**Hand-over note: disposable tips for 20-300 µL hand pipettes**

The customer supplies clinical and research laboratories. Staff push the pipette into a racked tip, draw, deliver and eject it into waste. They need a sterile, single-use, one-channel tip in which the liquid can be seen. Volume is 100 million tips a year.

**Must fit**
- Pipette cone: 4.75 mm across its end, 2° a side, seated 7 mm into the tip. The standard seat is 5.2 mm at the top face, narrows 0.07 mm per mm for 10 mm, and gives 0.04 mm of press on the diameter.
- Ejector sleeve: bore 6.0 mm, resting 1 mm above the seated tip, travel 4 mm.
- Our existing tray: 5.1 mm holes at 9 mm pitch, with 19 mm of room above its top face and 42 mm below.
- Tubes 5.5 mm wide, reached to a depth of 34 mm.

**Targets**
- Holds 300 µL with at least 5 mm of air below the cone.
- Seats fully with 35 N or less. Ejects with 20 N or less after normal seating.
- Survives a careless 50 N push in the tray.
- Stays straight and tight when its end touches a vessel wall with 0.5 N.
- Can be read by eye at 50, 100, 150 and 200 µL, within 3%.
- 0.32 g or less, because the laboratories count their plastic waste.

**Environment**
Water, buffers, ethanol and brief contact with bleach. Electron-beam sterilising in the closed rack; some users autoclave at 121 °C for 20 minutes. Use starts at 4 °C. Nothing may trap liquid or shed into the sample.

**Maker**
A clean-room plastics moulder. They won't promise walls under 0.25 mm, and nobody may trim or sort loose tips by hand.

**Design reasoning**

**What the brief asks of one small tube**

The tip has to be springy where it grips the cone, firm where it hangs in the tray and slim where it meets the sample. Three loads matter:
- The seated cone stretches the mouth by 0.04 mm.
- A 50 N push runs down the wall into the tray.
- A 0.5 N side touch acts at the end, about 50 mm below the grip.

All depths below are measured from the rim's top face.

**Design decisions**

1. **One piece, in clear medical polypropylene.** A separate soft seal would add an assembly step 100 million times a year. Polystyrene softens near 100 °C and fails the autoclave. Polycarbonate survives it, but is about 1.6 times as stiff, so at the same friction ejection would rise from about 15 N to 25 N. Polypropylene also repels water, which helps the last drop leave.

2. **Hang the tip by a shoulder below the seat.** A shoulder right under the collar, at 6.4 mm, looks simpler. But the same tip would then hang 48.6 mm deep, over the 42 mm allowed. The seat couldn't pass the hole either: its bore is 4.87 mm at the cone's end, and two 0.27 mm walls make 5.41 mm. So a smooth sleeve runs down to 16.8 mm and steps from 5.5 to 4.8 mm. The barrel has 0.15 mm of play a side in the hole. The flat ring outside the hole is 3.3 mm², so 50 N gives 15 MPa, about half of polypropylene's yield stress.

3. **Grip on beads, not on the whole taper.** Take a smooth bore with a 0.3 mm wall. Its pressure is 1400 × 0.3 × 0.02 / 2.5² = 1.3 MPa, over about 102 mm², or 137 N. At a friction of 0.28 it needs 137 × (0.28 + 0.035) = 43 N to seat, which is too much. Instead, low beads have their crests on the standard taper, and the wall between stands back 0.08 mm. The cone enters freely for 6.4 mm, then meets the beads at 0.9 and 5.2 mm together.

4. **Two working beads, 4.3 mm apart.** One bead would let the tip rock. With two, a 0.5 N touch at the end puts 0.5 × 54.1 / 4.3 = 6.3 N on the lower bead, well below its estimated grip of 46 N. A third bead at 8.3 mm is reached only by a longer cone.

5. **Flute the collar so that its wall can stretch.** A plain 6.6 mm collar would be 0.78 mm thick at the waist. Six dished flutes, 0.5 mm deep, thin it to 0.27 mm between the beads, just above the moulder's limit. At the two working beads the floors are 0.45 to 0.50 mm thick. The ribs are 0.3 mm wide at the waist and lead the melt past the thin floors. Shallower flutes that clear the 6.0 mm band below would draw straight out of the mould, but would leave 0.48 mm at the waist. We accept side jaws for the softer wall.

6. **A flat rim for the ejector.** The rim is 6.9 mm across and leaves 2.1 mm to its neighbour at 9 mm pitch. Its flat top gives the 6.0 mm sleeve about 0.29 mm of face all round. A 0.5 mm deep lead-in, 5.8 mm wide at the top, catches a cone that is up to 0.5 mm off centre.

7. **Put the whole sample below the shoulder.** The bore tapers from 4.14 to 3.22 mm along the barrel, then through the end cone. That room holds 316 µL, so 300 µL stops about 1 mm below the shoulder, 11 mm under the cone. The passage narrows all the way down from the shoulder, with no ledge. A 0.6 mm barrel wall round this bore would measure 5.34 mm and not enter the tray, so the wall is 0.33 to 0.41 mm.

8. **Graduations as steps.** Printing needs a second operation, and grooves would lock in an unsplit cavity. Small inward steps at 26.1, 30.6, 35.6 and 41.1 mm mark 200, 150, 100 and 50 µL at their upper edges.

9. **A slim end.** A 0.5 mm orifice with the thinnest permitted wall would make a 1.0 mm end, but a core slightly off centre would then thin one side below 0.25 mm. So the end is 1.1 mm across, with 0.3 mm of wall. The flank curves in hollow from 43.5 mm and runs straight from 48 mm. A 0.5 N touch bends it with about 4 MPa at worst, 3.5 mm from the end. The barrel bears as much right under the shoulder, 0.5 × 38.2 / 4.85 = 3.9 MPa, before the sharp corner there adds to it.

**Making it**

- Injection moulding, on a many-cavity tool. With 32 cavities and about 5 s a shot, 100 million tips take 3.1 million shots, or 4,300 hours a year.
- Two jaws form the fluted collar and draw sideways. They meet on two opposite ribs.
- Below the band, one unsplit polished cavity draws off over the end. No radius there grows toward the end, and the barrel has 0.5° of draft a side.
- One long core forms the bore. The beads strip off it warm, stretching by about 3%.
- The gate sits on the rim's outer edge over a rib, away from the seal and sample. It is cut at the take-out, so there is no hand trimming.
- Bought parts: none. The tray already exists.

**Assembly and packing**

1. A robot takes the tips from the mould, removes static and checks them.
2. It drops each one end first into the tray. Tips never lie loose, where one could wedge in another.
3. The rack is closed, wrapped, boxed and sterilised.
4. In use, the cone enters from above and the tip leaves the same way.

**Check against the brief**

The model doesn't yet have the change required below before release: its flute floors at the two working beads are still 0.45 to 0.50 mm thick.

| Target | Verdict |
|---|---|
| Standard cone and press | Met: 0.04 mm at both working beads |
| Ejector sleeve | Met: 1 mm of gap and 0.57 mm of grip, within 4 mm |
| Tray | Met: 16.8 mm above, of 19 mm; 38.2 mm below, of 42 mm; 4.8 mm barrel in a 5.1 mm hole |
| Tube reach | Met: 38.2 mm where 34 mm is asked, at most 4.8 mm wide in a 5.5 mm tube |
| 300 µL with 5 mm of air | Met: 11 mm, and about 10 mm after a 50 N push |
| Seating, 35 N | To be tested: with 46 N estimated at each bead, 92 × (0.2 + 0.035) = 22 N; 29 N at a friction of 0.28 |
| Ejection, 20 N | Missed at high friction: 92 × (0.2 − 0.035) = 15 N as a rule, but 23 N at 0.28. Before release, the flutes must thin the wall behind the two working beads until both grips together, measured on moulded tips at 4 °C, where polypropylene is stiffer, are 81 N at most, as 81 × 0.245 = 20 N. A 50 N push will then stretch that wall at least 92 / 81 = 1.14 times as far, perhaps past yield, so the thinned tips must be shown to hold and seal after it |
| 50 N push | To be tested: the shoulder bears 15 MPa, but the bead's wall comes close to yield |
| 0.5 N side touch | To be tested for tightness; about 4 MPa, even if trebled at the shoulder's sharp corner, stays below the yield stress of about 30 MPa and leaves no lasting bend, but the end springs aside by roughly 1 mm |
| Marks within 3% | To be tested: the bore holds these volumes at the steps, but 3% of 50 µL is only 0.18 mm of height, and the 150 µL step is only 0.02 mm |
| 0.32 g | Met: 0.31 cm³ × 0.9 g/cm³ = 0.28 g |
| Liquids, sterilising, 4 to 121 °C | To be tested on moulded tips: polypropylene bears the liquids and 121 °C, but an electron beam can make it brittle, most of all in the cold |
| Nothing trapped or shed | To be tested: no ledge or gate at the sample, but the core meets the cavity at the orifice, and flash there would hold the last drop |
| Walls of 0.25 mm or more | To be tested: the end has (1.1 − 0.5) / 2 = 0.3 mm of wall, which leaves 0.05 mm for a core slightly off centre, where a 1.0 mm end would leave none. The last drop has a slightly larger face to cling to, so how it leaves must be tested. The 0.27 mm flute floors have only 0.02 mm to spare, so their thinnest side must be measured on moulded tips |
| 100 million a year, no hand trimming or sorting | Met on 32 cavities, at the assumed 5 s a shot |

**Trade-offs we accept**

- After a 50 N push, ejection rises to about 50 × 0.165 / 0.235 = 35 N.
- A tip pushed on with less than about 10 N may work loose at side touches.
- The seal presses less under the flutes than under the ribs, so samples need leak tests.
- Cones of 3° a side or more stop on the upper bead and rock.
- In a rack with 5.8 mm holes, the shoulder passes through and the sleeve wedges. The tip belongs only in its own tray.
- The jaws leave a hairline on two ribs.

design.py (build123d, millimetres) builds the pieces and their assembly, and ends with product, the parts list, where each made piece names the folder of its shop programs. Its other words: bodies: what moves as one, the first standing still; order: each copy with the way it comes from, and how far; stands: false if it is held, hung or bolted down; yearly: how many are made in a year; spec: the ratings, loads, sizes and flows of such a product.

FILE: design.py
"""Pipette tip for 20 to 300 µL: one moulding in clear polypropylene, end down."""
from build123d import *


# Outside, in depths below the rim. Under the band no radius grows toward the end, so that part leaves an unsplit cavity.
LENGTH = 55
DRAFT = 0.04  # on the diameter for each mm (1.1° a side), at rim and band
RIM_D, RIM_H, RIM_R = 6.9, 0.4, 0.15  # the pipette's ejector presses on this lip
COLLAR_TOP_D, COLLAR_D, COLLAR_DEPTH = 6.7, 6.6, 4.5  # from here the collar rounds in to the band
BAND_D, BAND_TOP, BAND_DEPTH = 6.0, 5.7, 6.3
SLEEVE_D = 5.9
SHOULDER_D, SHOULDER_DEPTH = 5.5, 16.8  # its flat face takes the mounting push into the tray
BARREL_TOP_D, BARREL_END_D, BARREL_DEPTH = 4.8, 4.0, 43.5
MARKS = [(26.1, 0.05), (30.6, 0.02), (35.6, 0.05), (41.1, 0.04)]  # depth and step, at 200, 150, 100 and 50 µL
STEP_H = 0.1
NOSE_D, NOSE_DEPTH = 2.5, 48  # the end cone's hollow flank runs straight from here
END_D = 1.1

# The tip is sold in its maker's own tray, on whose holes the shoulder lies flat. It is not for racks with tip hole 200.
TRAY_HOLE_D = 5.1

# Dished, drop-shaped flutes thin the wall over the seat to 0.27. They leave ribs 0.3 wide at the waist, and end above the band.
FLUTES = 6
FLUTE_TOP_D, FLUTE_D, FLUTE_DEPTH = 6.3, 5.6, 4.6  # across opposite floors, under the rim and at their deepest
FLUTE_R, FLUTE_END_R = 9, 2.5  # the dish's radius across the flute, and where it rises at the lower end

# Seat: standard tip 200, for cones of 2° a side only. Tip cone 200 (4.75 at its end) goes 7 deep, with this press.
SEAT_D, SEAT_TAPER, SEAT_DEPTH, CONE_DEPTH, PRESS = 5.2, 0.07, 10, 7, 0.04
# The beads' crests lie on that taper, so the cone meets the upper two at once: the first steadies it, the second seals.
BEADS = [0.9, 5.2, 8.3]  # depths; only a longer cone reaches the third
BEAD_H, BEAD_W = 0.08, 0.6  # the wall stands back by this height, and is that much thinner
MOUTH_D, LEAD_IN = 5.8, 0.5
BARREL_TOP_WALL, BARREL_END_WALL, NOSE_WALL, ORIFICE_D = 0.33, 0.39, 0.32, 0.5

# Handling: hoop stretch at the two upper beads grips the fully seated cone with about 46 N each (1400 MPa, friction 0.2).
# The tip holds from half that press, at about 10 N.
PRESS_TRAVEL = PRESS / SEAT_TAPER
MOUNT_N, EJECT_N, HARD_PUSH_N = 22, 15, 50
EJECTOR_GAP, EJECTOR_TRAVEL = 1, 4
ON_RIM = [(MOUTH_D + RIM_D) / 4, 0, LENGTH]


def at(d, depth):
    """The point of the half section on diameter d, so far below the rim."""
    return d / 2, LENGTH - depth


def bore(depth, height=0):
    """The point of the collar's bore so far below the rim, or the crest of a bead of that height."""
    return at(SEAT_D - SEAT_TAPER * depth + 2 * (BEAD_H - height), depth)


def barrel():
    """The barrel's outline: one even taper that steps in at each graduation."""
    taper = (BARREL_TOP_D - BARREL_END_D - 2 * sum(step for _, step in MARKS)) / (BARREL_DEPTH - SHOULDER_DEPTH)
    points, stepped = [at(BARREL_TOP_D, SHOULDER_DEPTH)], 0
    for depth, step in MARKS:
        d = BARREL_TOP_D - taper * (depth - SHOULDER_DEPTH) - stepped
        points += [at(d, depth), at(d - 2 * step, depth + STEP_H)]
        stepped += 2 * step
    return points + [at(BARREL_END_D, BARREL_DEPTH)]


def make_outside():
    """The tip before it is hollowed, which is also the shape that the mould's cavity and jaws enclose."""
    with BuildPart() as body:
        # Rim, collar, band, sleeve, graduated barrel and end cone
        with BuildSketch(Plane.XZ) as section:
            with BuildLine():
                Polyline(at(END_D, LENGTH), at(0, LENGTH), at(0, 0), at(RIM_D - DRAFT * RIM_H, 0), at(RIM_D, RIM_H),
                         at(COLLAR_TOP_D, RIM_H))
                collar = Line(at(COLLAR_TOP_D, RIM_H), at(COLLAR_D, COLLAR_DEPTH))
                TangentArc(collar @ 1, at(BAND_D, BAND_TOP), tangent=collar % 1)
                Polyline(at(BAND_D, BAND_TOP), at(BAND_D - DRAFT * (BAND_DEPTH - BAND_TOP), BAND_DEPTH),
                         at(SLEEVE_D, BAND_DEPTH + STEP_H), at(SHOULDER_D, SHOULDER_DEPTH), *barrel())
                nose = Line(at(END_D, LENGTH), at(NOSE_D, NOSE_DEPTH))
                TangentArc(nose @ 1, at(BARREL_END_D, BARREL_DEPTH), tangent=nose % 1)
            make_face()
            fillet(section.vertices().sort_by_distance(at(RIM_D, 0))[0], RIM_R)
        revolve(axis=Axis.Z)

        # Flutes, one of them facing the front
        dish = Axis((0, FLUTE_D / 2 + FLUTE_R, 0), (0, 0, 1))
        with BuildSketch(Plane.YZ):
            with BuildLine():
                floor = TangentArc(at(FLUTE_D, FLUTE_DEPTH), at(FLUTE_TOP_D, RIM_H), tangent=(0, 1))
                end = JernArc(floor @ 0, (0, -1), FLUTE_END_R, 45)
                Polyline(end @ 1, (dish.position.Y, (end @ 1).Y), (dish.position.Y, (floor @ 1).Y), floor @ 1)
            make_face()
        flute = revolve(axis=dish, mode=Mode.PRIVATE)
        with PolarLocations(0, FLUTES):
            add(flute, mode=Mode.SUBTRACT)
    return body.part


def make_tip():
    with BuildPart() as tip:
        add(make_outside())

        # Lead-in, seat with its beads, room for the sample, and orifice
        with BuildSketch(Plane.XZ):
            with BuildLine():
                edge = Polyline(at(ORIFICE_D, LENGTH), at(0, LENGTH), at(0, 0), at(MOUTH_D, 0), bore(LEAD_IN))
                for depth in BEADS:
                    wall = Line(edge @ 1, bore(depth - BEAD_W / 2))
                    edge = ThreePointArc(wall @ 1, bore(depth, BEAD_H), bore(depth + BEAD_W / 2))
                room = Polyline(edge @ 1, bore(SEAT_DEPTH), at(BARREL_TOP_D - 2 * BARREL_TOP_WALL, SHOULDER_DEPTH),
                                at(BARREL_END_D - 2 * BARREL_END_WALL, BARREL_DEPTH))
                nose = Line(at(ORIFICE_D, LENGTH), at(NOSE_D - 2 * NOSE_WALL, NOSE_DEPTH))
                TangentArc(nose @ 1, room @ 1, tangent=nose % 1)
            make_face()
        revolve(axis=Axis.Z, mode=Mode.SUBTRACT)
    return tip.part


if __name__ == "__main__":
    assembly = Compound(children=[
        Location((0, 0, 0)) * make_tip(),  # Tip-1
    ])

product = {
    "name": "Pipette tip, 20-300 µL",
    "yearly": 100_000_000,
    "pieces": {"Tip": {"folder": "tip", "material": "PP medical", "finish": "clear"}},
    "bodies": {"tip": ["Tip-1"]},
    "order": [{"put": ["Tip-1"]}],
    "stands": False,  # it hangs in its rack or on the pipette's cone
    "spec": {
        "size": [RIM_D, RIM_D, LENGTH],
        "grams": 0.28,
        "mates": [["Tip-1", "tip 200"]],
        "wetted": ["Tip-1"],
        "meets": ["water", "ethanol", "bleach", "autoclave"],
        "range_c": [4, 121],
        # The tray, which is no piece here, takes this push at the shoulder
        "loads": [{"on": "Tip-1", "newtons": HARD_PUSH_N, "way": [0, 0, -1], "at": ON_RIM}],
        # Pipetting takes about 0.02 bar; 0.5 is a full stroke against a blocked orifice
        "flows": [{"of": "water", "bar": 0.5, "in": [0, 0, 0.5], "out": [0, 0, LENGTH - LEAD_IN], "bore": ORIFICE_D}],
        # The hand grips the pipette, not the tip, and also works its ejector spring; these are the tip's own forces
        "acts": [
            {"act": "tip on", "mate": "tip cone 200", "from": 0, "to": CONE_DEPTH, "grip": "Tip-1", "at": ON_RIM,
             "hold": "rack", "by": ["hoop stretch and friction of the beads on the cone"],
             "curve": [[0, 0], [CONE_DEPTH - PRESS_TRAVEL, 0], [CONE_DEPTH, MOUNT_N]], "source": "worked"},
            {"act": "lift", "mate": f"maker's own tip tray, holes {TRAY_HOLE_D}", "from": 0, "to": 40, "grip": "Tip-1", "at": ON_RIM,
             "hold": "rack", "by": ["weight"], "curve": [[0, 0.003], [40, 0.003]], "source": "worked"},
            {"act": "tip eject", "mate": "tip cone 200", "from": 0, "to": EJECTOR_TRAVEL, "grip": "Tip-1", "at": ON_RIM,
             "hold": "pipette", "by": ["friction of the beads on the cone"],
             "curve": [[0, 0], *([EJECTOR_GAP + slip, n] for slip, n in [(0, 0), (0.02, EJECT_N), (PRESS_TRAVEL, 0)]),
                       [EJECTOR_TRAVEL, 0]], "source": "worked"},
        ],
    },
}
